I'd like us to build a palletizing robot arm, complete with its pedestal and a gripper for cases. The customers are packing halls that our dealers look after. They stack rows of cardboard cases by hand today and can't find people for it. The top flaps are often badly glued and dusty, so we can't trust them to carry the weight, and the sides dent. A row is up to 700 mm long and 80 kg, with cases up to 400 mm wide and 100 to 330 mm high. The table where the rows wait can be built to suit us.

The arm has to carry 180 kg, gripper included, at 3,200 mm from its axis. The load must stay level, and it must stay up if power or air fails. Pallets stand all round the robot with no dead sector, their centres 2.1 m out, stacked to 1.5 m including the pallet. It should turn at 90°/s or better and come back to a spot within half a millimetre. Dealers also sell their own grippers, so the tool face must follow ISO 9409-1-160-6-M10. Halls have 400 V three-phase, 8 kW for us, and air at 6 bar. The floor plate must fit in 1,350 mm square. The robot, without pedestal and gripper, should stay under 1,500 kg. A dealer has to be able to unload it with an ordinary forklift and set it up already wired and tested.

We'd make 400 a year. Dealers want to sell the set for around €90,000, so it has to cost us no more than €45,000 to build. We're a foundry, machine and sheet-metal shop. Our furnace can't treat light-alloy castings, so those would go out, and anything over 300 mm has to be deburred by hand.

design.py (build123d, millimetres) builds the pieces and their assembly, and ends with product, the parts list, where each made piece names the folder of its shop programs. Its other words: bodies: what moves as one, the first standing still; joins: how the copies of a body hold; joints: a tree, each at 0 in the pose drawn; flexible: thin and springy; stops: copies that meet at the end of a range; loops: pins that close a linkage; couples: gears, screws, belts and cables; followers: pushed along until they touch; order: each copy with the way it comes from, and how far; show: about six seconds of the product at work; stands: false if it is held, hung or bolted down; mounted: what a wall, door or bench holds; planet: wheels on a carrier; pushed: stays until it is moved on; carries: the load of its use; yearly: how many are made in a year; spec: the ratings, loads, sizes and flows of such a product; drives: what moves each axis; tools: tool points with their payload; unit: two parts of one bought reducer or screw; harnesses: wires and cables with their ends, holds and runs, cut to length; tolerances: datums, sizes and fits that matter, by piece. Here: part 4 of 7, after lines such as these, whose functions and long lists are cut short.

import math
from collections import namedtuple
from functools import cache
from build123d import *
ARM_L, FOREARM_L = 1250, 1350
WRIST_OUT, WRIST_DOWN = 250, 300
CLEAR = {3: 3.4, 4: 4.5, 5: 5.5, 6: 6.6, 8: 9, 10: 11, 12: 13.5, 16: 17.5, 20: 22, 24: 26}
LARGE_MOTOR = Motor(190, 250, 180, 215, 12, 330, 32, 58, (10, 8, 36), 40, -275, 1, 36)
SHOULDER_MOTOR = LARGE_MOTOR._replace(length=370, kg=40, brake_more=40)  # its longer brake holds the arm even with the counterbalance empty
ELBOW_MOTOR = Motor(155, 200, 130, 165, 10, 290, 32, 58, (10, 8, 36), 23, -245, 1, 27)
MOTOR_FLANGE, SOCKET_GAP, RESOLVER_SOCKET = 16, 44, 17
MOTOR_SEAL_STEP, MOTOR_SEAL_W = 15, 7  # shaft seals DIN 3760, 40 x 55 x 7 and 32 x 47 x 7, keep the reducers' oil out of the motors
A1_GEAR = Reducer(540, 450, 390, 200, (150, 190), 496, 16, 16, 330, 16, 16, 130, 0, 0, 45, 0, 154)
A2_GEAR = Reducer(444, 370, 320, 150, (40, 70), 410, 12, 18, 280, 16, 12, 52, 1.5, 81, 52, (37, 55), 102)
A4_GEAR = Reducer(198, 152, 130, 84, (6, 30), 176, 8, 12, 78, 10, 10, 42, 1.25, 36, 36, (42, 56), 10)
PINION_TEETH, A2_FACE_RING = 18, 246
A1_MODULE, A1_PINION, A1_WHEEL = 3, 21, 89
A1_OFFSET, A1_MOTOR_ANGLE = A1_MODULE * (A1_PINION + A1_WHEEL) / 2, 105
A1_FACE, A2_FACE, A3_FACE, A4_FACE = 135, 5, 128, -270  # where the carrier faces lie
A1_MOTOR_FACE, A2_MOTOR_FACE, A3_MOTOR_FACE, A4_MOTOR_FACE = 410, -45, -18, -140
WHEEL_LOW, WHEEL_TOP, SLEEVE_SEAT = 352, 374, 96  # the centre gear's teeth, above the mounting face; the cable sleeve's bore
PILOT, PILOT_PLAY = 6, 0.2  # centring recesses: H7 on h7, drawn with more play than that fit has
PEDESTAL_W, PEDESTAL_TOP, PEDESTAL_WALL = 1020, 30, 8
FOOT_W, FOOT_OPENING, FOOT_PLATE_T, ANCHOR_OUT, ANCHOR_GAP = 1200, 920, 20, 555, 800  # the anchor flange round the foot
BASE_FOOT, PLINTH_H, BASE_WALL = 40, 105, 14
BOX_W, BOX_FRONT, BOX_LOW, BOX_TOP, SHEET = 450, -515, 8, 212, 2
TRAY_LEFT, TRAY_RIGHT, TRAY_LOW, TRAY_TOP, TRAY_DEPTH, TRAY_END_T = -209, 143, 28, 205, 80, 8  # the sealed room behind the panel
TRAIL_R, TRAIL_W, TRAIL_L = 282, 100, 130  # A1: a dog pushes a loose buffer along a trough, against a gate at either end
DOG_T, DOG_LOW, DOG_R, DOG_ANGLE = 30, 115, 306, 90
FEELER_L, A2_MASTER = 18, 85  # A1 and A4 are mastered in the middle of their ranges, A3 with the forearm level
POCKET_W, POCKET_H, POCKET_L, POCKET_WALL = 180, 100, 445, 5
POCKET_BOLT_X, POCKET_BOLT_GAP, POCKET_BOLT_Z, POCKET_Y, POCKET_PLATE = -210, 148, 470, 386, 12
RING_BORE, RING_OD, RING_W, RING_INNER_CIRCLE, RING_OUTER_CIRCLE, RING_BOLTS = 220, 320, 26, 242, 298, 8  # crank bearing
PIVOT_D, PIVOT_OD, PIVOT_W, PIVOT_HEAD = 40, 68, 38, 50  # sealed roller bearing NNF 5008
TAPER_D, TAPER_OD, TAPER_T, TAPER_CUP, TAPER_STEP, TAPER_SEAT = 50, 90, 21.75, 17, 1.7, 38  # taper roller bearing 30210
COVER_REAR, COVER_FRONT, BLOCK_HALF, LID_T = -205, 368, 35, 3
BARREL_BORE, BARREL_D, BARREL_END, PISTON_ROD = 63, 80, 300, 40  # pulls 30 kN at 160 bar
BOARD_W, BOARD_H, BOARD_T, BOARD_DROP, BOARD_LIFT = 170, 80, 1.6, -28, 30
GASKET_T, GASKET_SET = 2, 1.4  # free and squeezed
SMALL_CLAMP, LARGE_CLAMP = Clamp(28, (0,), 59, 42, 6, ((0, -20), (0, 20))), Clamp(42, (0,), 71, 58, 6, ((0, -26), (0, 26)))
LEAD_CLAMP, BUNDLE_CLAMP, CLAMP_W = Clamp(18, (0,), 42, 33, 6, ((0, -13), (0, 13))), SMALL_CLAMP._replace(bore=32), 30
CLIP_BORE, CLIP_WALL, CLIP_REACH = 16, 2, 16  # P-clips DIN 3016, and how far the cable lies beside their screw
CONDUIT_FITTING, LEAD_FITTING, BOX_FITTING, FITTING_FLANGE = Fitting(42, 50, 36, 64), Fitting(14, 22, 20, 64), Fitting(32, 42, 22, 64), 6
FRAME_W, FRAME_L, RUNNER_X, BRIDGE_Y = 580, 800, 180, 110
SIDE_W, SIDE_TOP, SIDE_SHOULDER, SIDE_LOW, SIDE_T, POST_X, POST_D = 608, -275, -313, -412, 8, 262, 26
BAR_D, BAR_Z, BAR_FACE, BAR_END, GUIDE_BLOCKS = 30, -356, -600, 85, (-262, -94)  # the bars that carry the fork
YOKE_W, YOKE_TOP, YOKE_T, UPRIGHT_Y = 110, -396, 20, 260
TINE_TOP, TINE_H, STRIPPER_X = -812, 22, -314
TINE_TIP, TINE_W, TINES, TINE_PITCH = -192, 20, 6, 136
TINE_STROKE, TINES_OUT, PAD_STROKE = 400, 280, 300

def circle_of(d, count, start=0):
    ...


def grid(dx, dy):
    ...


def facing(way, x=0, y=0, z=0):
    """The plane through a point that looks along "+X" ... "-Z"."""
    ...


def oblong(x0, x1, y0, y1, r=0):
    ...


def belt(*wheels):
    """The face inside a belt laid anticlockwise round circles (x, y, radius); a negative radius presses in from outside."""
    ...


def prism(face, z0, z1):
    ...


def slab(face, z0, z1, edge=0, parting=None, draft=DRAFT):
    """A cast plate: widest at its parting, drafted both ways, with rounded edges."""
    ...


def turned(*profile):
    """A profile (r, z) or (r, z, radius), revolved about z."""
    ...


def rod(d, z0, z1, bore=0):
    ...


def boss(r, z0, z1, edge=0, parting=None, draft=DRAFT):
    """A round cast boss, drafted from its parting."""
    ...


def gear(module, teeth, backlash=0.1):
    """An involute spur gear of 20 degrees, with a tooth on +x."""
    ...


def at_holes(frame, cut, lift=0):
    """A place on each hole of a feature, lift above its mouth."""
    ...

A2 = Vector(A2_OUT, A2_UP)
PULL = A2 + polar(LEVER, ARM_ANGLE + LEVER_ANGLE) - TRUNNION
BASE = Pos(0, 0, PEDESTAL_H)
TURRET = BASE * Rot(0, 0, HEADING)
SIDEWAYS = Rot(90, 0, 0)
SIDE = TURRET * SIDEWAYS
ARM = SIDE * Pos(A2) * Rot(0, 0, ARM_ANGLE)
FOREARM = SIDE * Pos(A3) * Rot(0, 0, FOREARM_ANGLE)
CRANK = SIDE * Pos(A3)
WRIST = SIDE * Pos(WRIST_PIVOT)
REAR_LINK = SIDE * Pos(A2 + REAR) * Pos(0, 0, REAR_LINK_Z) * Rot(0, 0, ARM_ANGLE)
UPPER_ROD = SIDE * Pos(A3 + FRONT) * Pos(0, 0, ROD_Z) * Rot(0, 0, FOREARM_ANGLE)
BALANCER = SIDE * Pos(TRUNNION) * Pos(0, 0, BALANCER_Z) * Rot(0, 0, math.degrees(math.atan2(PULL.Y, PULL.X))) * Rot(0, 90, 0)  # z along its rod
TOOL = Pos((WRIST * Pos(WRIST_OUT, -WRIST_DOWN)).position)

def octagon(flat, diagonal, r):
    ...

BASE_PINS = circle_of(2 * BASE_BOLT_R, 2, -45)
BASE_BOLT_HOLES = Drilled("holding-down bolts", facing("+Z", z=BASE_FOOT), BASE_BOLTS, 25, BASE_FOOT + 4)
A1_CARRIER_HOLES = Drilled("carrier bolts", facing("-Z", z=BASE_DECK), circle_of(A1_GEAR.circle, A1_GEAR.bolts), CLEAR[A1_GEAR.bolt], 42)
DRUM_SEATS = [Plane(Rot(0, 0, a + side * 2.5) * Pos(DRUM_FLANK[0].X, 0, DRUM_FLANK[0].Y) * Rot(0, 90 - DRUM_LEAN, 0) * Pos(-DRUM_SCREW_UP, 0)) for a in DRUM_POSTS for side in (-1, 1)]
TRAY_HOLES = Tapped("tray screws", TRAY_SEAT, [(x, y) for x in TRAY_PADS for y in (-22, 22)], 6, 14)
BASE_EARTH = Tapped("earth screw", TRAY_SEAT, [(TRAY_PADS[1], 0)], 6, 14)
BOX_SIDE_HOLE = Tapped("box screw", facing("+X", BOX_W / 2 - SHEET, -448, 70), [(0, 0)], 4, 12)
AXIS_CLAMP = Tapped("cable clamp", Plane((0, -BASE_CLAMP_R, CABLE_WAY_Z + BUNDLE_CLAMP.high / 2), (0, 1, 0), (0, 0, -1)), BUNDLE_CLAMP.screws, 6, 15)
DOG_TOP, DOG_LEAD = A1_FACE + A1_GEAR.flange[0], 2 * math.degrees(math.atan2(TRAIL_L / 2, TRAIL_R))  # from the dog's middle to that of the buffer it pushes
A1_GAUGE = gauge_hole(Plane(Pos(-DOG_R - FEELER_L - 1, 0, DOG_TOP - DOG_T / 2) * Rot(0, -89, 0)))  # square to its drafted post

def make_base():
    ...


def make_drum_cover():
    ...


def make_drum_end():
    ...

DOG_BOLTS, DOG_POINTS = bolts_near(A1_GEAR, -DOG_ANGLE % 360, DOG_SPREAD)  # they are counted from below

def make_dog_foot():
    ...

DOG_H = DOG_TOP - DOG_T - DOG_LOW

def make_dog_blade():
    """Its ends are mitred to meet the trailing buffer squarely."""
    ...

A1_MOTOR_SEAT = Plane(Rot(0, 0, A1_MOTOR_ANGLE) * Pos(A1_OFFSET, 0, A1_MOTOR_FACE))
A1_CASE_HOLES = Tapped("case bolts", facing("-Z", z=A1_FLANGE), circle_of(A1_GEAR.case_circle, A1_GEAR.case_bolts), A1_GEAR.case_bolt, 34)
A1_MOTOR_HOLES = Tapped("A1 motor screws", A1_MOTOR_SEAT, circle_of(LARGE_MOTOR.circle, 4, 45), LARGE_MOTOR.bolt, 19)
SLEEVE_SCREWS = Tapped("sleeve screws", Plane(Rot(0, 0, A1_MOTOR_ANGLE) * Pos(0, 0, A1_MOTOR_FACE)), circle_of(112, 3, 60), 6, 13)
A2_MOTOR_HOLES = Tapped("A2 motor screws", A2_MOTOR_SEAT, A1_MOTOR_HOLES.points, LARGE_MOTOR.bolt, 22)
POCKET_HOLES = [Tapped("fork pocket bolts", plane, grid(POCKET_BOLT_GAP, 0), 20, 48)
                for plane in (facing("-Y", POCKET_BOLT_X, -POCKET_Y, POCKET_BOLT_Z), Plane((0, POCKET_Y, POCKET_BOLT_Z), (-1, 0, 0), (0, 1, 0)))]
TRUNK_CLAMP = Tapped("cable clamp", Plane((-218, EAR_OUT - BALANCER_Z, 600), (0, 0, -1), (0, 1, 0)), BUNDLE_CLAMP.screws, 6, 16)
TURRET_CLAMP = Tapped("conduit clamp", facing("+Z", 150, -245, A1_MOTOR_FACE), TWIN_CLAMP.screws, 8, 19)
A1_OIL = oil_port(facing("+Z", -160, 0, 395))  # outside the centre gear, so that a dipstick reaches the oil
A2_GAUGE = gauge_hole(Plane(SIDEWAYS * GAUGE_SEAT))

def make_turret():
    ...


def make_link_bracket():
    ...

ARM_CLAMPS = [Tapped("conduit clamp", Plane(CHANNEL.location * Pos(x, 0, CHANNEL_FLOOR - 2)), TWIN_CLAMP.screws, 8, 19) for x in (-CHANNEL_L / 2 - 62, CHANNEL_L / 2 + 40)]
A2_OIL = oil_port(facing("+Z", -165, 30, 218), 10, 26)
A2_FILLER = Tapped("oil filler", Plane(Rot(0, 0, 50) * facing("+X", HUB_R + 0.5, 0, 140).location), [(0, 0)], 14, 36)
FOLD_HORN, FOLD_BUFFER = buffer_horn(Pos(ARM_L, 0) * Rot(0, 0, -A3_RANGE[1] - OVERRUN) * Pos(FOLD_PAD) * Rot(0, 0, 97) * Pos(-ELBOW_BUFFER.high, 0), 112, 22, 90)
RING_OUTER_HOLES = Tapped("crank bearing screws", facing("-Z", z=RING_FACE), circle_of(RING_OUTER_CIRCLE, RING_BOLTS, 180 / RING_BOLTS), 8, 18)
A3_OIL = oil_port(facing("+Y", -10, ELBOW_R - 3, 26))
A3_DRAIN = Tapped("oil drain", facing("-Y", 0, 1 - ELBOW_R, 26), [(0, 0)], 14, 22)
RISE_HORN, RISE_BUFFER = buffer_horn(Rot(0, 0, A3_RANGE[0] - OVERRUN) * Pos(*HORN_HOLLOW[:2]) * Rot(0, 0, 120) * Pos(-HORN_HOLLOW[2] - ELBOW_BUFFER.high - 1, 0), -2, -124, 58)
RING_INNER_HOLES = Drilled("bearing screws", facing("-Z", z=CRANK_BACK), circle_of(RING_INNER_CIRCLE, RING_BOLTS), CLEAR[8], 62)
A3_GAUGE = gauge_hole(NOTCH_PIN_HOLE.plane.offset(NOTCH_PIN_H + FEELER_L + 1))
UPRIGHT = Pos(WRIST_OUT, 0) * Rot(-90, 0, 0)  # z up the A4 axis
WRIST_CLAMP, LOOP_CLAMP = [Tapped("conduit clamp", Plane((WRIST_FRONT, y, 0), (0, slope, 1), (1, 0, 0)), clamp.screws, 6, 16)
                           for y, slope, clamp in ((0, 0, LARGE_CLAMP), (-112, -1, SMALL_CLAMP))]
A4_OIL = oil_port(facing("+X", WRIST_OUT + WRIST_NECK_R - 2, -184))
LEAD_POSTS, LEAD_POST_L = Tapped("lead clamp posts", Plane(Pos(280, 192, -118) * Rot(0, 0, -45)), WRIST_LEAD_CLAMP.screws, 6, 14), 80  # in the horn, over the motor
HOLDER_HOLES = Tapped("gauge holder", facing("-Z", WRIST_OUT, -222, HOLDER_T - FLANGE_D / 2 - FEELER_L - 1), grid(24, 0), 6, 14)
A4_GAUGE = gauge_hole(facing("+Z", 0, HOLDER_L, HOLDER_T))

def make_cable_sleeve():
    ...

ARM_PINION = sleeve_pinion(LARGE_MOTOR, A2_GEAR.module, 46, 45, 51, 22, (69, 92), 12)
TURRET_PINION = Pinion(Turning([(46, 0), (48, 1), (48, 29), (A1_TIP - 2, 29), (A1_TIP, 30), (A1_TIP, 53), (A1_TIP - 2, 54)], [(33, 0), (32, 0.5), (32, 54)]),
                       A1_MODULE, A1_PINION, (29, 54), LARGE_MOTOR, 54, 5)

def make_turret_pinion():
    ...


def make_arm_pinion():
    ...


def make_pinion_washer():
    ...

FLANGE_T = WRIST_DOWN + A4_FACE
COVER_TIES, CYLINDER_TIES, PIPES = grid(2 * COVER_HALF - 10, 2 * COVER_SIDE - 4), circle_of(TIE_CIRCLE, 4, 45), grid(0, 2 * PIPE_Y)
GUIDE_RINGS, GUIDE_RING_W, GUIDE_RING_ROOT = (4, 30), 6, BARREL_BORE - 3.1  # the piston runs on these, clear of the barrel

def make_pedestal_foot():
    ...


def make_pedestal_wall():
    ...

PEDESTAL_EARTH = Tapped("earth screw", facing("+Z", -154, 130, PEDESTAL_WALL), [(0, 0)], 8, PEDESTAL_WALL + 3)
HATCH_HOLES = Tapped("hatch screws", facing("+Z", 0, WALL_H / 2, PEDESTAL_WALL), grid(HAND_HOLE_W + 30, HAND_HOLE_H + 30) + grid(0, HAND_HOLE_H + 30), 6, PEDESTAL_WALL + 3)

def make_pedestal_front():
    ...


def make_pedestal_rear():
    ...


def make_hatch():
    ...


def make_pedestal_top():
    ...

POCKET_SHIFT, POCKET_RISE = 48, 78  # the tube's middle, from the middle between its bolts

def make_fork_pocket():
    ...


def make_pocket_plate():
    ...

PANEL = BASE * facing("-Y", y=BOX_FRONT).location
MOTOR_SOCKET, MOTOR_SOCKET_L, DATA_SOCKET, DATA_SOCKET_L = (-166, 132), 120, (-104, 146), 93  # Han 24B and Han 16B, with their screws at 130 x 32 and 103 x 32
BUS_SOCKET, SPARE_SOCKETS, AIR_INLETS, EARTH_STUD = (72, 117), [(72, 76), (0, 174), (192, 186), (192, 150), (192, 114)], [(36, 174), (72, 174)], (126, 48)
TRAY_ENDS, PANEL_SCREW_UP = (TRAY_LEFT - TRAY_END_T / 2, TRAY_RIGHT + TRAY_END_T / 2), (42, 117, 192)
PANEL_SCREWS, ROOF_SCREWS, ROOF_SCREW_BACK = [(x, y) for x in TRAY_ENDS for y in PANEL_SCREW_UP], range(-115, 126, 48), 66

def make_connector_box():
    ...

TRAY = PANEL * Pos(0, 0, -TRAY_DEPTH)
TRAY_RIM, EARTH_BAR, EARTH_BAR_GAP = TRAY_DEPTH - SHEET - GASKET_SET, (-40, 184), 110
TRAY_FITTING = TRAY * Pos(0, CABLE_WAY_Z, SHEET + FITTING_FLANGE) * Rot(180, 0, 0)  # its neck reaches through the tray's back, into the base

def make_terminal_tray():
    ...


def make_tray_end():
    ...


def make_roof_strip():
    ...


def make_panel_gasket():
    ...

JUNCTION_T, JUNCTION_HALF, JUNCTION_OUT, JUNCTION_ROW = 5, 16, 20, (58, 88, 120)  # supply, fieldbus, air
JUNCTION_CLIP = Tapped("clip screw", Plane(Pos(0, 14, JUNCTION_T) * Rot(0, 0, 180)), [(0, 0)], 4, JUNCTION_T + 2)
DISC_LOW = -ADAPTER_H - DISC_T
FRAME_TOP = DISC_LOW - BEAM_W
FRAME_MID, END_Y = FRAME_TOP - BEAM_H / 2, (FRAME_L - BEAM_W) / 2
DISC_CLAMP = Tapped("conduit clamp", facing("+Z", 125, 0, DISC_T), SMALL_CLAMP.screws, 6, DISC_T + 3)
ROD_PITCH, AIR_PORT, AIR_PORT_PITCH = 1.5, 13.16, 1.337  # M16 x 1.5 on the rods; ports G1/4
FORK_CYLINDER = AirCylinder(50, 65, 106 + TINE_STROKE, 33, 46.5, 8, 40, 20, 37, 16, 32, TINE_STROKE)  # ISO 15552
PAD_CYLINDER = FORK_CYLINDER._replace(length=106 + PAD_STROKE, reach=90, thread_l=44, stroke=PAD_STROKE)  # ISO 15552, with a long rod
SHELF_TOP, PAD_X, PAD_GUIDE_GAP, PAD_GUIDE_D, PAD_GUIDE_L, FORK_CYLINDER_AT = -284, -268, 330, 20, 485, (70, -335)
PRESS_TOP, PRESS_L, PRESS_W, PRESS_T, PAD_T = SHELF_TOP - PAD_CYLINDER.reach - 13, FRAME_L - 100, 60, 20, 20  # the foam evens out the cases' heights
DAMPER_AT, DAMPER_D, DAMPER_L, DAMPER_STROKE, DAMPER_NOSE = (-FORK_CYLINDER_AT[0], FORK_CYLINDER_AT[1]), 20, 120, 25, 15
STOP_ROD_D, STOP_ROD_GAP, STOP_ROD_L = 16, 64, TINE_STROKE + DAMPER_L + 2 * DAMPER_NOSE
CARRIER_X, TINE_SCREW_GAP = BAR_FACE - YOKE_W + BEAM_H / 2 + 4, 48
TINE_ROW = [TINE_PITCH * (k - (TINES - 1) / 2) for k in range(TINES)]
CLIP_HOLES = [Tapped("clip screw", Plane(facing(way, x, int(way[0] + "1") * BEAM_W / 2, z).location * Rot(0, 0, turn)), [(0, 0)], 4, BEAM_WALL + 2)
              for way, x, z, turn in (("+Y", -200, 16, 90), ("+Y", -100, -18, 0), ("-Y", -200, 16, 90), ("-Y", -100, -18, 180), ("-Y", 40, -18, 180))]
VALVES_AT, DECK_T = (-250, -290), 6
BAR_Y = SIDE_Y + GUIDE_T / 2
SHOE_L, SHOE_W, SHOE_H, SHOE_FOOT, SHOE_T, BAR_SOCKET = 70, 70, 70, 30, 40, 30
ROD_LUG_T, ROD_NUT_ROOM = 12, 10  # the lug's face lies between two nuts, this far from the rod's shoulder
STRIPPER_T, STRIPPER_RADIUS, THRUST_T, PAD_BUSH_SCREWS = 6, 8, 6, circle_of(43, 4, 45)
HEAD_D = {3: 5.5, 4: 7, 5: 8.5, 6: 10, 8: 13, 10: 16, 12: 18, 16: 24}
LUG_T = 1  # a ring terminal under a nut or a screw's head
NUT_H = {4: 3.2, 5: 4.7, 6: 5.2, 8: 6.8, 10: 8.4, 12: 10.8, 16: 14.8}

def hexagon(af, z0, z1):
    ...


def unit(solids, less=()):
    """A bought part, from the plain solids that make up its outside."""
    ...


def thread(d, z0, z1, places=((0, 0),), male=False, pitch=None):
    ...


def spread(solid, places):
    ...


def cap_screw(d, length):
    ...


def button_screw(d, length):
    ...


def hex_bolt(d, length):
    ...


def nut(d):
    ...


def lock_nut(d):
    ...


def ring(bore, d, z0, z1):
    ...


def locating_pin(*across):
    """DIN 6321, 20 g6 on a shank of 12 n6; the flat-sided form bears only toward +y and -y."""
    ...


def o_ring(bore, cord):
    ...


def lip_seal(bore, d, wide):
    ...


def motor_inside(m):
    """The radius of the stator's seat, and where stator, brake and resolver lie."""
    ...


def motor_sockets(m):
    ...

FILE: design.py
@cache
def motor_housing(m):
    half, flute, way = m.side / 2, m.circle / 2 - HEAD_D[m.bolt] / 2 - 2, m.socket_way
    seat, _, brake, _ = motor_inside(m)
    with BuildPart() as housing:
        with BuildSketch():
            Rectangle(m.side, m.side)
            Circle(m.corners / 2, mode=Mode.INTERSECT)
        extrude(amount=-MOTOR_FLANGE)
        add([rod(m.pilot - 0.14, 0, 3.5), prism(octagon(half, flute, 6), 30 - m.length, -MOTOR_FLANGE), boss(flute - 2, -m.length, 30 - m.length, 5, 30 - m.length)])
        for (x, y, z), d in zip(motor_sockets(m), (m.socket, RESOLVER_SOCKET)):
            add([Pos(x, y, z - way * 18) * rod(d + 3, -18, 18), prism(oblong(half - 12, x, y - 9, y + 9), z - way * 36, z - way * 18)])
            add(Pos(x, y, z) * rod(d - 3, -12, 12, d - 8), mode=Mode.SUBTRACT)
        add([rod(2 * seat, brake[1], -24), rod(70, 6 - m.length, brake[1]), rod(m.shaft + 8.06, -24, 4), rod(m.pilot + 10, -1.6, 0, m.pilot + 4.4),
             rod(m.shaft + 8 + MOTOR_SEAL_STEP, -MOTOR_SEAL_W / 2, 4), *spread(rod(CLEAR[m.bolt], -MOTOR_FLANGE, 0), circle_of(m.circle, 4, 45))], mode=Mode.SUBTRACT)
    return housing.part


@cache
def motor_stator(m):
    seat, (front, back), _, _ = motor_inside(m)
    return unit([rod(2 * seat, back + 18, front - 18, 1.15 * seat), rod(2 * seat - 14, back, front, 1.25 * seat)])


@cache
def motor_brake(m):
    seat, _, (front, back), _ = motor_inside(m)
    return unit([rod(2 * seat, back, front, m.shaft + 12)], [rod(1.5 * seat + 2, front - 14.2, front - 7.8)])


@cache
def motor_resolver(m):
    front, back = motor_inside(m)[3]
    return unit([rod(70, back, front, m.shaft + 9)])


@cache
def motor_seal(m):
    """Flush with the pilot, and open toward the oil."""
    return unit([Pos(0, 0, -MOTOR_SEAL_W / 2) * lip_seal(m.shaft + 8, m.shaft + 8 + MOTOR_SEAL_STEP, MOTOR_SEAL_W).solid()])


def key_shape(m):
    wide, high, long = m.key
    return Plane.YZ * prism(oblong(-wide / 2, wide / 2, m.shaft_l - 4 - long, m.shaft_l - 4, wide / 2 - 0.01), m.shaft / 2 + 3 - high, m.shaft / 2 + 3)


@cache
def shaft_key(m):
    return unit([key_shape(m)])


def shaft_screw(m):
    """DIN 332 centre hole."""
    return {24: 8, 32: 12}[m.shaft]


@cache
def motor_rotor(m):
    seat, (front, back), (disc, _), _ = motor_inside(m)
    return unit([rod(m.shaft, 0, m.shaft_l), rod(m.shaft + 8, 10 - m.length, 5), rod(m.shaft + 18, front - 18, -24.1), rod(1.15 * seat - 2, back + 18, front - 18),
                 rod(1.5 * seat, disc - 14, disc - 8)], [key_shape(m), rod(shaft_screw(m), m.shaft_l - 28, m.shaft_l)])


def motor_pieces(name, m, sold_as):
    """The parts of one bought motor."""
    share = lambda part: round(m.kg * 1000 * part)
    return {f"{name} housing": {"bought": sold_as, "material": "aluminium", "finish": BLACK, "grams": share(0.24)},
            f"{name} stator": {"bought": sold_as, "material": "copper", "finish": "copper", "grams": share(0.42)},
            f"{name} brake": {"bought": sold_as, "material": "steel", "finish": "zinc steel", "grams": share(0.11)},
            f"{name} resolver": {"bought": sold_as, "material": "steel", "finish": "brass", "grams": share(0.01)},
            f"{name} seal": {"bought": sold_as, "material": "rubber FKM", "finish": "black rubber", "grams": share(0.0005)},
            f"{name} rotor": {"bought": sold_as, "material": "steel", "finish": "ground steel", "grams": share(0.22), "threads": thread(shaft_screw(m), m.shaft_l, m.shaft_l - 28)}}


# ---------------------------------------------------------------- cycloidal reducers
def reducer_inside(g):
    """The case's top, the main bearings' outside diameter and width, and where the two lie."""
    top, wide = min(15, g.flange[0]), round(0.13 * g.length)
    return top, round(g.carrier + 0.55 * (g.body - g.carrier)), wide, (-top - 9 - wide, 4 - g.length)


def case_seal_depth(g):
    return g.flange[1] + 5


def crank_places(g):
    return [Rot(0, 0, a) * Pos(g.module * (PINION_TEETH + g.planet) / 2, 0) * Rot(0, 0, 180 + 180 / g.planet) for a in (0, 120, 240)]


def cycloid_stage(g, gap=0):
    _, race, wide, (_, lower) = reducer_inside(g)
    return rod(race, lower + wide + 3 - gap, gap - g.gears[1] - 3, g.module * (PINION_TEETH + g.planet) + g.carrier / 8 + 3 - 2 * gap)


@cache
def reducer_case(g):
    top, race, wide, (upper, lower) = reducer_inside(g)
    bolts, seal = circle_of(g.case_circle, g.case_bolts), case_seal_depth(g)
    sunk = spread(rod(HEAD_D[g.case_bolt] + 1, -g.flange[0] - 9, 0), bolts) if g is A4_GEAR else []
    room = rod((race + g.carrier) / 2 + 1, -g.length, 0)
    return unit([rod(g.body - PILOT_PLAY, -g.length, -top), turned((0, -g.flange[1]), (g.outer / 2, -g.flange[1]), (g.outer / 2, -g.flange[0], 2), (0, -g.flange[0]))],
                [rod(race, upper, 0), rod(race, -g.length, lower + wide), *((room - cycloid_stage(g)).solids() if g.gears else [room]), rod(g.body, -seal - 2, -seal + 2, g.body - 4.8),
                 *spread(rod(CLEAR[g.case_bolt], -g.flange[1], -g.flange[0]), bolts), *sunk])


DRAINS = {A1_GEAR: [(0, -68)], A4_GEAR: [(0, 0)]}  # the upright reducers drain through their carriers' faces


@cache
def reducer_carrier(g):
    _, race, wide, (upper, lower) = reducer_inside(g)
    rooms = [rod(g.body, -PILOT, 0, g.carrier - PILOT_PLAY), *spread(rod(g.bolt, -2 * g.bolt - 2, 0), circle_of(g.circle, g.bolts))]
    if g.gears:
        near, far = g.gears
        rooms += [cycloid_stage(g, 0.5), rod(g.bore, -far - 18, 0) if g is A2_GEAR else rod(g.bore, -g.length, 13 - near)]
        rooms += [at * s for at in crank_places(g) for s in (rod(g.module * (g.planet + 2) + 2, -far - 0.5, 0.5 - near), rod(g.carrier / 8 + 0.06, 9.9 - g.length, 6.1 - near))]
        rooms += [rod(A2_FACE_RING + 7, -2.4, 0, A2_FACE_RING - 1)] * (g is A2_GEAR)  # this carrier is open to its motor
    else:
        rooms += [rod(92, -g.length, 0), rod(g.bore, -g.length, -140), rod(110, -22, 0)]
        rooms += spread(Pos(0, 0, -58) * SIDEWAYS * rod(10, 0, g.body / 2), DRAINS[g])
    rooms += [*spread(rod(14, -14, 0), DRAINS.get(g, [])), *spread(rod(11, -64, 0), DRAINS.get(g, []))]
    return unit([rod(g.carrier - 0.04, 2 - g.length, 0), rod((race + g.carrier) / 2, lower + wide + 0.05, upper - 0.05)], rooms)

@cache
def main_bearing(g):
    _, race, wide, _ = reducer_inside(g)
    return ring(g.carrier + 0.02, race, 0, wide)


@cache
def reducer_crank(g):
    """A crankshaft with its spur gear."""
    return unit([prism(gear(g.module, g.planet), -g.gears[1], -g.gears[0]), rod(g.carrier / 8, 10 - g.length, 6 - g.gears[0])])


def make_centre_gear():
    return unit([prism(gear(A1_MODULE, A1_WHEEL, 0.2), WHEEL_LOW, WHEEL_TOP), rod(A1_GEAR.bore - 0.1, A1_FACE + 140.1, WHEEL_LOW)],
                [rod(106, 0, WHEEL_TOP), rod(114.98, WHEEL_TOP - 13, WHEEL_TOP)])


def ratio(g):
    """Motor turns for one turn of the case against the carrier."""
    return g.planet / PINION_TEETH * g.pins


def reducer_pieces(axis, g, sold_as, paint):
    """The parts of one bought reducer."""
    share = lambda part: round(g.kg * 1000 * part)
    _, race, wide, _ = reducer_inside(g)
    steel = {"bought": sold_as, "material": "hardened steel", "finish": "ground steel"}
    return {f"{axis} reducer case": {**steel, "finish": paint, "grams": share(0.33)},
            f"{axis} reducer carrier": {**steel, "grams": share(0.55),
                                        "threads": thread(g.bolt, 0, -2 * g.bolt - 2, circle_of(g.circle, g.bolts)) + thread(14, 0, -14, DRAINS.get(g, []))},
            f"{axis} main bearing": {**steel, "grams": round(math.pi / 4 * (race ** 2 - g.carrier ** 2) * wide * 0.006)},
            f"{axis} output seal": {"bought": sold_as, "material": "rubber FKM", "finish": "black rubber", "grams": share(0.001)},
            f"{axis} crankshaft" if g.gears else f"{axis} centre gear": {**steel, "grams": share(0.02 if g.gears else 0.06)}}


# ---------------------------------------------------------------- bearings
@cache
def pivot_outer_ring():
    return unit([rod(PIVOT_OD, 0.5 - PIVOT_W / 2, PIVOT_W / 2 - 0.5, 54)], [rod(61.04, -14.05, -1.95), rod(61.04, 1.95, 14.05)])


@cache
def pivot_inner_ring():
    return unit([rod(53, -PIVOT_W / 2, PIVOT_W / 2, PIVOT_D), rod(61, -14, -2, 50), rod(61, 2, 14, 50)])


@cache
def circlip():
    return unit([rod(70.9, -0.4, 2.1, 60)], [prism(oblong(0, 40, -9, 9), -1, 3), *spread(rod(2.5, -1, 3), [(30, -12.5), (30, 12.5)])])


@cache
def taper_cup():
    return unit([turned((36.5, 0), (TAPER_OD / 2, 0), (TAPER_OD / 2, TAPER_CUP), (41.5, TAPER_CUP))])


@cache
def taper_cone():
    return unit([turned((TAPER_D / 2, TAPER_STEP), (36.96, TAPER_STEP), (41.46, TAPER_CUP), (33, TAPER_T - 2), (33, TAPER_T), (TAPER_D / 2, TAPER_T))])


RING_SPLIT = (RING_BORE + RING_OD) / 4


def roller_track(gap):
    return turned((RING_SPLIT - 7, RING_W / 2), (RING_SPLIT, RING_W / 2 - 7 - gap), (RING_SPLIT + 7 + gap, RING_W / 2), (RING_SPLIT, RING_W / 2 + 7 + gap))


def make_crank_outer_ring():
    return unit([rod(RING_OD - PILOT_PLAY, 0, RING_W, 2 * RING_SPLIT + 1)],
                [roller_track(0.05), *spread(rod(CLEAR[8], 0, RING_W), RING_OUTER_HOLES.points), *spread(rod(14, RING_W - 9, RING_W), RING_OUTER_HOLES.points)])


def make_crank_inner_ring():
    return unit([rod(2 * RING_SPLIT - 1, 0, RING_W, RING_BORE + 0.12), roller_track(0)], spread(rod(8, 0, RING_W), RING_INNER_HOLES.points))


@cache
def flanged_bush():
    return unit([rod(44.08, -28, 0, 40.02), rod(52, 0, 2, 40.02)])


@cache
def guide_ring():
    return unit([rod(BARREL_BORE - 0.08, 0.2, GUIDE_RING_W - 0.2, GUIDE_RING_ROOT)], [prism(oblong(0, BARREL_BORE, -1.5, 1.5), 0, GUIDE_RING_W)])


@cache
def accumulator():
    return unit([rod(14, -12, 0), hexagon(32, 0, 14), turned((0, 14), (60.5, 14, 50), (60.5, 136, 50), (0, 136)), rod(28, 130, 152)])


def make_pressure_gauge():
    return unit([rod(10, -8, 0), hexagon(14, 0, 7), rod(40, 7, 30)], [rod(36, 29, 30)])


def make_filling_coupling():
    return unit([rod(10, -8, 0), hexagon(17, 0, 8), rod(14, 8, 20), rod(20, 20, 38)])


def make_breather():
    return unit([rod(10, -7, 0), hexagon(13, 0, 4), rod(11, 4, 8)], [rod(6, -7, 8)])


# ---------------------------------------------------------------- connectors
HAN_W, HAN_BASE, HAN_HOOD = 43, 28, 66
# The motor socket is a Han-Modular frame 24B: modules a to c have three crimp contacts of 40 A, d and e six of 16 A, and f is blank; the earth is on the frame.
MODULE_PITCH, C_CONTACTS, E_CONTACTS = 14.65, [(x, 0) for x in (-10, 0, 10)], [(x, y) for y in (3.3, -3.3) for x in (-8, 0, 8)]
MOTOR_CONTACTS = {"PE": (0, 50), **{f"{module}{n + 1}": (x, y + (2.5 - k) * MODULE_PITCH)
                                    for k, module in enumerate("abcde") for n, (x, y) in enumerate(C_CONTACTS if module in "abc" else E_CONTACTS)}}


def lever_pins(long):
    return [Pos(0, y, HAN_BASE + 10) * Rot(0, 90, 0) * rod(7, -HAN_W / 2 - 6, HAN_W / 2 + 6) for _, y in grid(0, long - 50)]


@cache
def han_socket(long):
    """Bulkhead housing with its insert and locking levers; the panel's face is z = 0."""
    return unit([prism(oblong(-HAN_W / 2, HAN_W / 2, -long / 2 - 10, long / 2 + 10, 4), 0, 6), prism(oblong(-HAN_W / 2, HAN_W / 2, -long / 2, long / 2, 5), 6, HAN_BASE),
                 prism(oblong(-17, 17, 6 - long / 2, long / 2 - 6, 2), -8, 0), *spread(prism(oblong(-2.5, 2.5, -9, 9), 10, HAN_BASE + 18), grid(HAN_W + 5, long - 50))],
                [*spread(rod(4, 0, 6), grid(32, long + 10)), *lever_pins(long), *spread(prism(oblong(-40, 40, -3.1, 3.1), HAN_BASE + 10, HAN_BASE + 20), grid(0, long - 50))])


@cache
def han_plug(long, gland):
    """Hood with a side entry, pointing down."""
    return unit([slab(oblong(-HAN_W / 2, HAN_W / 2, -long / 2, long / 2, 12), HAN_BASE, HAN_BASE + HAN_HOOD, 8, HAN_BASE), *lever_pins(long),
                 Pos(0, 0, HAN_BASE + 36) * Rot(90, 0, 30) * hexagon(gland, long / 2 - 2, long / 2 + 12), Pos(0, 0, HAN_BASE + 36) * Rot(90, 0, 0) * rod(gland - 3, long / 2 - 14, long / 2 + 26)])


@cache
def round_socket():
    return unit([rod(20, -16, 0), hexagon(25, 0, 4), rod(23, 4, 22)], [rod(17, 10, 22)])


def make_bus_plug():
    return unit([rod(28, 12, 44), rod(22, 44, 76)], [rod(23, 12, 22, 16.9)])


@cache
def socket_cap():
    return unit([turned((0, 12), (13, 12), (13, 25, 1.5), (0, 25))], [rod(23, 12, 22)])


@cache
def air_coupling():
    return unit([rod(20, -18, 0), hexagon(24, 0, 8), rod(19, 8, 30), rod(23, 30, 46)], [rod(8, -18, 46)])


COUPLER_OUT, COUPLER_IN = 18, -24  # their mouths, from the collar's seat


@cache
def bulkhead_coupler():
    return unit([rod(16, -12, 0), hexagon(19, 0, 4), rod(12, COUPLER_IN, COUPLER_OUT)], [rod(9, COUPLER_IN, COUPLER_IN + 9), rod(10.5, COUPLER_OUT - 9, COUPLER_OUT, 8)])


def make_bulkhead_union():
    return unit([rod(20, -18, 0), hexagon(24, 0, 5), rod(17, COUPLER_IN, COUPLER_OUT)], [rod(8, COUPLER_IN, COUPLER_OUT)])


@cache
def panel_nut(d):
    return unit([hexagon(d + 4, 0, 4)], [rod(d, 0, 4)])


@cache
def cable_gland(d, bore):
    return unit([rod(d, -10, 0), hexagon(d + 4, 0, 5), turned((0, 5), (d / 2 + 1.5, 5), (d / 2 + 1.5, 22, 4), (0, 22))], [rod(bore, -10, 22)])


@cache
def standoff():
    return unit([hexagon(5.5, 0, BOARD_LIFT), rod(3, -4, 0)], [rod(3, BOARD_LIFT - 8, BOARD_LIFT)])


@cache
def lead_post():
    return unit([hexagon(13, 0, LEAD_POST_L), rod(6, -12, 0)], [rod(6, LEAD_POST_L - 14, LEAD_POST_L)])


@cache
def p_clip():
    """Its screw on the origin; the cable runs along x."""
    r, loop = CLIP_BORE / 2 + CLIP_WALL, Pos(0, CLIP_REACH, CLIP_BORE / 2 + CLIP_WALL) * Rot(0, 90, 0)
    return unit([loop * rod(2 * r - 0.4, -6, 6), prism(oblong(-4.5, 4.5, -5, CLIP_REACH, 3), 0, CLIP_WALL)], [loop * rod(CLIP_BORE, -6, 6), rod(CLEAR[4], 0, CLIP_WALL)])


@cache
def pipe_clamp(c):
    return unit([prism(oblong(-CLAMP_W / 2, CLAMP_W / 2, -c.length / 2, c.length / 2, 6), 0, c.high)],
                [*[Pos(0, y, c.high / 2) * Rot(0, 90, 0) * rod(c.bore, -CLAMP_W, CLAMP_W) for y in c.ways], *spread(rod(CLEAR[c.screw], 0, c.high), c.screws)])


def flange_fitting(f):
    flange = belt((f.pitch / 2, 0, 8), (0, 0, f.pitch / 2 - 5), (-f.pitch / 2, 0, 8), (0, 0, f.pitch / 2 - 5))
    return unit([prism(flange, 0, FITTING_FLANGE), rod(f.neck, 0, f.high)], [rod(f.bore, 0, f.high), *spread(rod(CLEAR[6], 0, FITTING_FLANGE), grid(f.pitch, 0))])


@cache
def tie_mount():
    """The cable runs along x."""
    return unit([prism(oblong(-10, 10, -10, 10, 2), 0, 1), prism(oblong(-6, 6, -3, 3), 1, 5)], [prism(oblong(-3.5, 3.5, -4, 4), 1, 3.5)])


def make_earth_bar():
    """Its ways open downward."""
    return unit([prism(oblong(-EARTH_BAR_GAP / 2 - 6, EARTH_BAR_GAP / 2 + 6, -6, 6, 2), 0, 4), prism(oblong(-49, 49, -6, 6), 4, 24), *spread(rod(6, 24, 27), [(9 * k, 0) for k in range(-5, 6)])],
                spread(rod(CLEAR[4], 0, 4), grid(EARTH_BAR_GAP, 0)))


@cache
def stop_buffer(b):
    return unit([rod(b.stud, -2 * b.stud, 0), turned((0, 0), (b.d / 2, 0), (b.d / 2 - 1, b.high, 4), (0, b.high))])


def make_trailing_buffer():
    return unit([prism(oblong(-TRAIL_W / 2, TRAIL_W / 2, -TRAIL_L / 2, TRAIL_L / 2, 2), 0, TRAIL_W)])


@cache
def gauge_cartridge():
    """The feeler stands drawn back until the gauge is screwed on."""
    return unit([rod(3, -FEELER_L, 0), rod(8, -14, 0), hexagon(20, 0, 10), rod(18, 10, 18), turned((0, 18), (11, 18), (11, 30, 2), (0, 30))])


# ---------------------------------------------------------------- gripper units
BARREL_STEP = 1.5


def switch_places(c):
    return [(c.side / 4, c.side / 2, z) for z in (-c.cap - 20, c.cap + 20 - c.length)]


def cylinder_ports(c):
    """Each looks out of its cap, with x toward the other."""
    return [Plane((0, c.side / 2, z), (0, 0, inward), (0, 1, 0)).location for z, inward in ((-c.cap / 2, -1), (c.cap / 2 - c.length, 1))]


@cache
def cylinder_body(c):
    """Front face on z = 0; the ports, and a switch at each end of the stroke, toward +y."""
    half, barrel = c.side / 2, c.side / 2 - BARREL_STEP
    caps = [prism(oblong(-half, half, -half, half, 5), z, z - c.cap) for z in (0, c.cap - c.length)]
    return unit([*caps, prism(oblong(-barrel, barrel, -barrel, barrel, 8), -c.cap, c.cap - c.length), rod(c.collar, 0, 18),
                 *spread(prism(oblong(-3, 3, -3, 4), -14, 14), switch_places(c))],
                [rod(c.bore, c.cap - c.length, -c.cap), rod(c.rod + 0.1, -c.cap, 18), *spread(rod(c.screw, -18, 0), grid(c.holes, c.holes)),
                 *spread(rod(c.screw, -c.length, 18 - c.length), grid(c.holes, c.holes)), *[port * rod(AIR_PORT, -11, 0) for port in cylinder_ports(c)]])


@cache
def cylinder_rod(c):
    """Drawn in."""
    return unit([rod(c.bore - 0.1, c.cap - c.length, -c.cap - c.stroke), rod(c.rod, -c.cap - c.stroke, c.reach), rod(c.thread, c.reach, c.reach + c.thread_l)])


def cylinder_pieces(name, c, sold_as, grams):
    screws = grid(c.holes, c.holes)
    ports = [{"male": False, "d": AIR_PORT, "pitch": AIR_PORT_PITCH, "from": point(port), "to": point(port, z=-11)} for port in cylinder_ports(c)]
    return {f"{name} body": {"bought": sold_as, "material": "aluminium", "finish": "anodised aluminium", "grams": grams[0],
                             "threads": thread(c.screw, 0, -18, screws) + thread(c.screw, -c.length, 18 - c.length, screws) + ports},
            f"{name} rod": {"bought": sold_as, "material": "chromed steel C45", "finish": "chrome", "grams": grams[1],
                            "threads": thread(c.thread, c.reach, c.reach + c.thread_l, male=True, pitch=ROD_PITCH)}}


FLOW_OUTLET = (28, 0, 16)
DAMPER_SOLD_AS = "double-ended hydraulic shock absorber M20x1.5, spring return, 25 mm and 45 J at each end, with solid end stops"


@cache
def flow_control():
    """A banjo that throttles the air leaving the cylinder; its needle has a lock nut."""
    outlet = Pos(0, 0, FLOW_OUTLET[2]) * Rot(0, 90, 0)
    return unit([rod(AIR_PORT, -8, 0), rod(18, 0, 25), hexagon(14, 25, 30), hexagon(9, 30, 33), rod(9, 33, 40), outlet * rod(14, 0, FLOW_OUTLET[0])], [outlet * rod(6, 12, FLOW_OUTLET[0])])


def make_damper_body():
    return unit([rod(DAMPER_D, -DAMPER_L / 2, DAMPER_L / 2)], [rod(6.05, side * 8, side * DAMPER_L / 2) for side in (-1, 1)])


@cache
def damper_plunger():
    """Run out, from the body's middle."""
    face = DAMPER_L / 2 + DAMPER_NOSE + DAMPER_STROKE - 1
    return unit([rod(6, DAMPER_L / 2 - 24, face), turned((0, face - 12), (9, face - 12), (9, face, 2), (0, face))])


@cache
def grease_nipple():
    return unit([rod(6, -5.5, 0), hexagon(7, 0, 3), turned((0, 3), (3, 3), (2.45, 4.4), (2.45, 5.8), (3.25, 6.8), (3.25, 7.9), (1.6, 10.5), (0, 10.5))])


@cache
def pad_bush():
    return unit([prism(oblong(-21, 21, -21, 21, 5), 0, 8), rod(32, 8, 80)], [rod(PAD_GUIDE_D + 0.08, 0, 80), *spread(rod(CLEAR[5], 0, 8), PAD_BUSH_SCREWS)])


def make_valve_terminal():
    return unit([prism(oblong(-32, 32, -50, 50, 3), 0, 8), prism(oblong(-32, 32, -34, 34, 2), 8, 40), *spread(prism(oblong(-30, 30, -9, 9, 2), 40, 72), grid(0, 30))],
                spread(rod(CLEAR[6], 0, 8), grid(0, 84)))


# ================================================================ where the drives and pivots lie
ORANGE, BLACK, WHITE, PALE = "#e8702a paint", "#1c1c22 paint", "#e9edf2 paint", "#c9cdcb paint"
FLIP = Rot(180, 0, 0)
A1_REDUCER, A2_REDUCER, A3_REDUCER = BASE * Pos(0, 0, A1_FACE) * FLIP, SIDE * Pos(A2) * Pos(0, 0, A2_FACE) * FLIP, ARM * Pos(ARM_L, 0, A3_FACE)  # the carriers
A4_REDUCER = TOOL * Pos(0, 0, FLANGE_T) * FLIP
A1_CASE, A2_CASE, A3_CASE = TURRET * Pos(0, 0, A1_FACE) * FLIP, ARM * Pos(0, 0, A2_FACE) * FLIP, FOREARM * Pos(0, 0, A3_FACE)
A4_CASE = WRIST * UPRIGHT * Pos(0, 0, A4_FACE) * FLIP
A1_MOTOR = TURRET * A1_MOTOR_SEAT.location * FLIP
A1_STATOR = A1_MOTOR * Rot(0, 0, -90)  # its sockets to the rear
A2_MOTOR = SIDE * Pos(A2) * Pos(0, 0, A2_MOTOR_FACE) * Rot(0, 0, 180)
A3_MOTOR, A4_MOTOR = FOREARM * Pos(0, 0, A3_MOTOR_FACE), WRIST * UPRIGHT * Pos(0, 0, A4_MOTOR_FACE) * FLIP
A3_ROTOR, A4_ROTOR = ARM * Pos(ARM_L, 0, A3_MOTOR_FACE), TOOL * Pos(0, 0, WRIST_DOWN + A4_MOTOR_FACE) * FLIP  # turned into mesh
PISTON_AT = BALANCER * Pos(0, 0, PULL.length)
BALANCER_EYE = PISTON_AT * Rot(0, 90, 0)
# foot and head of the bowed link, both ends of the upper rod, the counterbalance's eye
PIVOTS = [REAR_LINK, REAR_LINK * Pos(ARM_L, 0), UPPER_ROD, UPPER_ROD * Pos(FOREARM_L, 0), BALANCER_EYE]
POCKETS = [TURRET * holes.plane.location for holes in POCKET_HOLES]
WALLS = [Rot(0, 0, a) * Pos(0, PEDESTAL_WALL - PEDESTAL_W / 2, FOOT_PLATE_T) * SIDEWAYS for a in range(0, 360, 90)]  # front, right, rear, left
DOG = TURRET * Rot(0, 0, DOG_ANGLE)
PIPE_MIDDLES = [BALANCER * Pos(x, y, (BLOCK_HALF + BARREL_END) / 2) for x, y in PIPES]
HOLDER = WRIST * HOLDER_HOLES.plane.location
END_BEAMS, POSTS = [TOOL * Rot(0, 0, a) * Pos(0, -END_Y, FRAME_MID) for a in (0, 180)], grid(2 * POST_X, 2 * END_Y)
GUIDES = [TOOL * Plane((x, side * BAR_Y, BAR_Z), (0, side, 0), (side, 0, 0)).location for side in (-1, 1) for x in GUIDE_BLOCKS]
BARS = [TOOL * facing("+X", BAR_FACE - BAR_SOCKET, side * BAR_Y, BAR_Z).location for side in (-1, 1)]
SHOES = [TOOL * Pos(BAR_FACE, side * BAR_Y, YOKE_TOP) for side in (-1, 1)]
TINE_PLACES = [TOOL * Pos(CARRIER_X, y + TINE_W / 2, TINE_TOP) * SIDEWAYS for y in TINE_ROW]
FORK_DRIVE = TOOL * Plane((STRIPPER_X + STRIPPER_T, *FORK_CYLINDER_AT), (0, 0, 1), (-1, 0, 0)).location
LUG_IN = STRIPPER_X + STRIPPER_T - FORK_CYLINDER.reach - ROD_NUT_ROOM  # the rod lug's face, with the tines under the cases
ROD_LUG = TOOL * facing("+X", LUG_IN - TINES_OUT - ROD_LUG_T).location
DAMPER = TOOL * facing("+X", LUG_IN + DAMPER_NOSE + DAMPER_L / 2, *DAMPER_AT).location
PLUNGERS, STRIKER = [DAMPER * FLIP, DAMPER], ROD_LUG * Pos(*DAMPER_AT, ROD_LUG_T + STOP_ROD_L)
PAD_DRIVE, VALVES = TOOL * Pos(PAD_X, 0, SHELF_TOP) * Rot(0, 0, 90) * FLIP, TOOL * Pos(*VALVES_AT, FRAME_TOP + DECK_T)
FLOW_CONTROLS = [frame * port for frame, c in ((FORK_DRIVE, FORK_CYLINDER), (PAD_DRIVE, PAD_CYLINDER)) for port in cylinder_ports(c)]
JUNCTION = WRIST * WRIST_CLAMP.plane.location * Pos(0, 0, LARGE_CLAMP.high) * Rot(0, 0, 180)
COUPLERS = [JUNCTION * facing("-X", -JUNCTION_HALF - 2 * JUNCTION_T, y, 2 * JUNCTION_T + JUNCTION_OUT).location for y in JUNCTION_ROW]
WRIST_LEAD_SEAT = WRIST * LEAD_POSTS.plane.offset(LEAD_POST_L).location
PRESS, PAD_GUIDES = TOOL * Pos(PAD_X, 0, PRESS_TOP) * Rot(0, 0, 90), [TOOL * Pos(PAD_X, y) for _, y in grid(0, PAD_GUIDE_GAP)]
RUNNERS = [TOOL * Pos(x, 0, FRAME_MID) * Rot(0, 0, 90) for x in (-RUNNER_X, RUNNER_X)]


def seats(*features):
    return [frame * cut.plane.location for frame, cut in features]


BUNDLE_CLAMPS, SMALL_CLAMPS = seats((BASE, AXIS_CLAMP), (TURRET, TRUNK_CLAMP)), seats((WRIST, LOOP_CLAMP), (TOOL * Pos(0, 0, DISC_LOW), DISC_CLAMP))
TWIN_CLAMPS = seats((TURRET, TURRET_CLAMP), (ARM, ARM_CLAMPS[0]), (ARM, ARM_CLAMPS[1]))
CLIPS = seats(*[(RUNNERS[0], hole) for hole in CLIP_HOLES], (JUNCTION, JUNCTION_CLIP))
GAUGES = seats((BASE, A1_GAUGE), (TURRET, A2_GAUGE), (CRANK, A3_GAUGE), (HOLDER, A4_GAUGE))
OIL_PLUGS = [*seats((TURRET, A1_OIL[1]), (ARM, A2_OIL[1]), (FOREARM, A3_OIL[1]), (WRIST, A4_OIL[1])), A1_REDUCER * Pos(DRAINS[A1_GEAR][0]), A4_REDUCER]
TIE_MOUNTS = [A3_MOTOR * Pos(ELBOW_MOTOR.side / 2, y, -126) * Rot(0, 90, 0) for y in (-15, 15)]  # keep the elbow motor's leads off the crank
TIE_MOUNTS += [frame * Plane((4, c.side / 2 - BARREL_STEP, z), (0, 0, 1), (0, 1, 0)).location
               for frame, c, row in ((FORK_DRIVE, FORK_CYLINDER, (-110, -260, -390)), (PAD_DRIVE, PAD_CYLINDER, (-270,))) for z in row]  # hose and switch lead along each cylinder
TAPER_PLUGS, ELBOW_BUFFERS = seats((ARM, A2_FILLER), (FOREARM, A3_DRAIN)), seats((ARM, FOLD_BUFFER), (FOREARM, RISE_BUFFER))


def flange_of(g):
    return g.flange[1] - g.flange[0]


def pinion_end(p):
    return p.seat + p.face[1]


if __name__ == "__main__":
    assembly = Compound(children=[
        # ---- pedestal and base
        Pos(0, 0, 0) * make_pedestal_foot(),  # Pedestal foot-1
        WALLS[0] * make_pedestal_front(),  # Pedestal front-1
        *[at * make_pedestal_wall() for at in WALLS[1::2]],  # Pedestal wall
        WALLS[2] * make_pedestal_rear(),  # Pedestal rear-1
        WALLS[2] * HATCH_HOLES.plane.location * make_hatch(),  # Hatch-1
        *[at * button_screw(6, 12) for at in at_holes(WALLS[2], HATCH_HOLES, SHEET)],  # Hatch screw
        *[at * cap_screw(8, 12) for at in at_holes(WALLS[0], PEDESTAL_EARTH, LUG_T)],  # Pedestal earth screw
        BASE * Pos(0, 0, -PEDESTAL_TOP) * make_pedestal_top(),  # Pedestal top-1
        BASE * make_base(),  # Base-1
        *[at * hex_bolt(24, 70) for at in at_holes(BASE, BASE_BOLT_HOLES)],  # Base bolt
        BASE * Pos(BASE_PINS[0]) * locating_pin(),  # Base pin-1
        BASE * Pos(BASE_PINS[1]) * Rot(0, 0, -45) * locating_pin(0, 180),  # Flat-sided pin-1
        BASE * Pos(TRAIL_R, 0, PLINTH_H) * make_trailing_buffer(),  # Trailing buffer-1
        *[BASE * Rot(0, 0, a) * make_drum_cover() for a in (0, 180)],  # Drum cover
        *[BASE * Rot(0, 0, a) * make_drum_end() for a in (0, 180)],  # Drum end
        *[BASE * seat.location * ring(6.4, 18, 0, 1.6) for seat in DRUM_SEATS],  # Drum washer
        *[BASE * seat.offset(1.6).location * button_screw(6, 16) for seat in DRUM_SEATS],  # Drum screw
        TRAY * make_terminal_tray(),  # Terminal tray-1
        *[TRAY * Pos(x + TRAY_END_T / 2, 0) * Rot(0, -90, 0) * make_tray_end() for x in TRAY_ENDS],  # Tray end
        BASE * Pos(0, BOX_FRONT + ROOF_SCREW_BACK, TRAY_TOP) * make_roof_strip(),  # Roof strip-1
        *[at * button_screw(6, 12) for at in at_holes(BASE, TRAY_HOLES, SHEET)],  # Tray screw
        *[at * cap_screw(6, 12) for at in at_holes(BASE, BASE_EARTH, SHEET + LUG_T)],  # Base earth screw
        TRAY * Pos(*EARTH_BAR, SHEET) * make_earth_bar(),  # Earth bar-1
        *[TRAY * Pos(*EARTH_BAR, SHEET + 4) * Pos(p) * cap_screw(4, 12) for p in grid(EARTH_BAR_GAP, 0)],  # Earth bar screw
        *[TRAY * Pos(EARTH_BAR) * Pos(p) * FLIP * lock_nut(4) for p in grid(EARTH_BAR_GAP, 0)],  # Earth bar nut
        TRAY_FITTING * flange_fitting(BOX_FITTING),  # Box fitting-1
        *[TRAY_FITTING * Pos(x, y, FITTING_FLANGE + SHEET) * button_screw(6, 16) for x, y in grid(BOX_FITTING.pitch, 0)],  # Box fitting screw
        *[TRAY_FITTING * Pos(p) * FLIP * lock_nut(6) for p in grid(BOX_FITTING.pitch, 0)],  # Box fitting nut
        PANEL * Pos(0, 0, -SHEET - GASKET_T) * make_panel_gasket(),  # Panel gasket-1
        PANEL * Rot(0, 180, 0) * make_connector_box(),  # Connector box-1
        *[at * button_screw(4, 12) for at in [*[PANEL * Pos(p) for p in PANEL_SCREWS], *at_holes(BASE, BOX_SIDE_HOLE, SHEET)]],  # Box screw
        *[BASE * Pos(x, BOX_FRONT + ROOF_SCREW_BACK, BOX_TOP) * cap_screw(4, 6) for x in ROOF_SCREWS],  # Roof screw
        PANEL * Pos(MOTOR_SOCKET) * han_socket(MOTOR_SOCKET_L),  # Motor socket-1
        PANEL * Pos(MOTOR_SOCKET) * han_plug(MOTOR_SOCKET_L, 46),  # Motor plug-1
        PANEL * Pos(DATA_SOCKET) * han_socket(DATA_SOCKET_L),  # Data socket-1
        PANEL * Pos(DATA_SOCKET) * han_plug(DATA_SOCKET_L, 22),  # Data plug-1
        *[PANEL * Pos(p) * Pos(x, y, -SHEET) * FLIP * cap_screw(4, 8) for p, long in ((MOTOR_SOCKET, MOTOR_SOCKET_L), (DATA_SOCKET, DATA_SOCKET_L)) for x, y in grid(32, long + 10)],  # Socket screw
        *[PANEL * Pos(p) * round_socket() for p in [BUS_SOCKET, *SPARE_SOCKETS]],  # Round socket
        PANEL * Pos(BUS_SOCKET) * make_bus_plug(),  # Bus plug-1
        *[PANEL * Pos(p) * socket_cap() for p in SPARE_SOCKETS],  # Socket cap
        *[PANEL * Pos(p) * air_coupling() for p in AIR_INLETS],  # Air coupling
        *[PANEL * Pos(x, y, -SHEET) * FLIP * panel_nut(20) for x, y in [BUS_SOCKET, *SPARE_SOCKETS, *AIR_INLETS]],  # Panel nut
        PANEL * Pos(*EARTH_STUD, -SHEET) * FLIP * cap_screw(8, 20),  # Earth stud-1
        *[PANEL * Pos(*EARTH_STUD, z) * nut(8) for z in (0, NUT_H[8] + LUG_T)],  # Earth nut
        # ---- A1 and the turret
        A1_CASE * reducer_case(A1_GEAR),  # A1 reducer case-1
        A1_REDUCER * reducer_carrier(A1_GEAR),  # A1 reducer carrier-1
        *[A1_CASE * Pos(0, 0, z) * main_bearing(A1_GEAR) for z in reducer_inside(A1_GEAR)[3]],  # A1 main bearing
        A1_CASE * Pos(0, 0, -reducer_inside(A1_GEAR)[0]) * FLIP * lip_seal(A1_GEAR.carrier, reducer_inside(A1_GEAR)[1], 8),  # A1 output seal-1
        A1_CASE * Pos(0, 0, -case_seal_depth(A1_GEAR)) * o_ring(A1_GEAR.body - 5, 3),  # A1 case O-ring-1
        TURRET * Rot(0, 0, A1_MOTOR_ANGLE) * make_centre_gear(),  # A1 centre gear-1
        TURRET * Pos(0, 0, WHEEL_TOP) * ring(90, 115, -13, 0),  # Centre gear bearing-1
        BASE * Pos(0, 0, A1_FACE + 10) * lip_seal(90, 110, 12),  # Sleeve seal-1
        *[at * cap_screw(16, 60) for at in at_holes(BASE, A1_CARRIER_HOLES)],  # A1 carrier bolt

        *[at * cap_screw(16, 70) for k, at in enumerate(at_holes(TURRET, A1_CASE_HOLES, flange_of(A1_GEAR))) if k not in DOG_BOLTS],  # A1 case bolt
        DOG * Pos(0, 0, DOG_TOP - DOG_T) * make_dog_foot(),  # Dog foot-1
        DOG * Pos(TRAIL_R, 0, DOG_LOW + DOG_H / 2) * make_dog_blade(),  # Dog blade-1
        *[at * cap_screw(16, 100) for k, at in enumerate(at_holes(TURRET, A1_CASE_HOLES, flange_of(A1_GEAR) + DOG_T)) if k in DOG_BOLTS],  # Dog bolt
        TURRET * make_turret(),  # Turret-1
        TURRET * SLEEVE_SCREWS.plane.location * make_cable_sleeve(),  # Cable sleeve-1
        *[at * cap_screw(6, 16) for at in at_holes(TURRET, SLEEVE_SCREWS, 6)],  # Sleeve screw
        A1_STATOR * motor_housing(LARGE_MOTOR),  # Main motor housing-1
        A2_MOTOR * motor_housing(SHOULDER_MOTOR),  # Shoulder motor housing-1
        A1_STATOR * motor_stator(LARGE_MOTOR),  # Main motor stator-1
        A2_MOTOR * motor_stator(SHOULDER_MOTOR),  # Shoulder motor stator-1
        A1_STATOR * motor_brake(LARGE_MOTOR),  # Main motor brake-1
        A2_MOTOR * motor_brake(SHOULDER_MOTOR),  # Shoulder motor brake-1
        A1_STATOR * motor_resolver(LARGE_MOTOR),  # Main motor resolver-1
        A2_MOTOR * motor_resolver(SHOULDER_MOTOR),  # Shoulder motor resolver-1
        A1_STATOR * motor_seal(LARGE_MOTOR),  # Main motor seal-1
        A2_MOTOR * motor_seal(SHOULDER_MOTOR),  # Shoulder motor seal-1
        A1_MOTOR * motor_rotor(LARGE_MOTOR),  # Main motor rotor-1
        A2_MOTOR * motor_rotor(SHOULDER_MOTOR),  # Shoulder motor rotor-1
        A1_STATOR * Pos(0, 0, -0.7) * o_ring(LARGE_MOTOR.pilot + 5, 2),  # Main motor O-ring-1
        A2_MOTOR * Pos(0, 0, -0.7) * o_ring(SHOULDER_MOTOR.pilot + 5, 2),  # Shoulder motor O-ring-1
        *[at * cap_screw(12, 30) for holes in (A1_MOTOR_HOLES, A2_MOTOR_HOLES) for at in at_holes(TURRET, holes, MOTOR_FLANGE)],  # Main motor screw
        *[at * shaft_key(LARGE_MOTOR) for at in (A1_MOTOR, A2_MOTOR, A3_ROTOR)],  # Shaft key
        A1_MOTOR * Pos(0, 0, TURRET_PINION.seat) * make_turret_pinion(),  # Turret pinion-1
        A1_MOTOR * Pos(0, 0, pinion_end(TURRET_PINION)) * make_pinion_washer(),  # Pinion washer-1
        A1_MOTOR * Pos(0, 0, pinion_end(TURRET_PINION) + 4) * hex_bolt(12, 25),  # Turret pinion screw-1
        *[at * Pos(0, 0, ARM_PINION.seat) * make_arm_pinion() for at in (A2_MOTOR, A3_ROTOR)],  # Arm pinion
        *[at * Pos(0, 0, pinion_end(ARM_PINION)) * cap_screw(12, 70) for at in (A2_MOTOR, A3_ROTOR)],  # Arm pinion screw
        *[at * make_pocket_plate() for at in POCKETS],  # Pocket plate
        *[at * Pos(POCKET_SHIFT, POCKET_RISE, POCKET_PLATE + POCKET_W / 2) * make_fork_pocket() for at in POCKETS],  # Fork pocket
        *[at * ring(21, 37, 0, 3) for holes in POCKET_HOLES for at in at_holes(TURRET, holes, POCKET_PLATE)],  # Pocket washer
        *[at * hex_bolt(20, 40) for holes in POCKET_HOLES for at in at_holes(TURRET, holes, POCKET_PLATE + 3)],  # Pocket bolt
        SIDE * make_link_bracket(),  # Link bracket-1
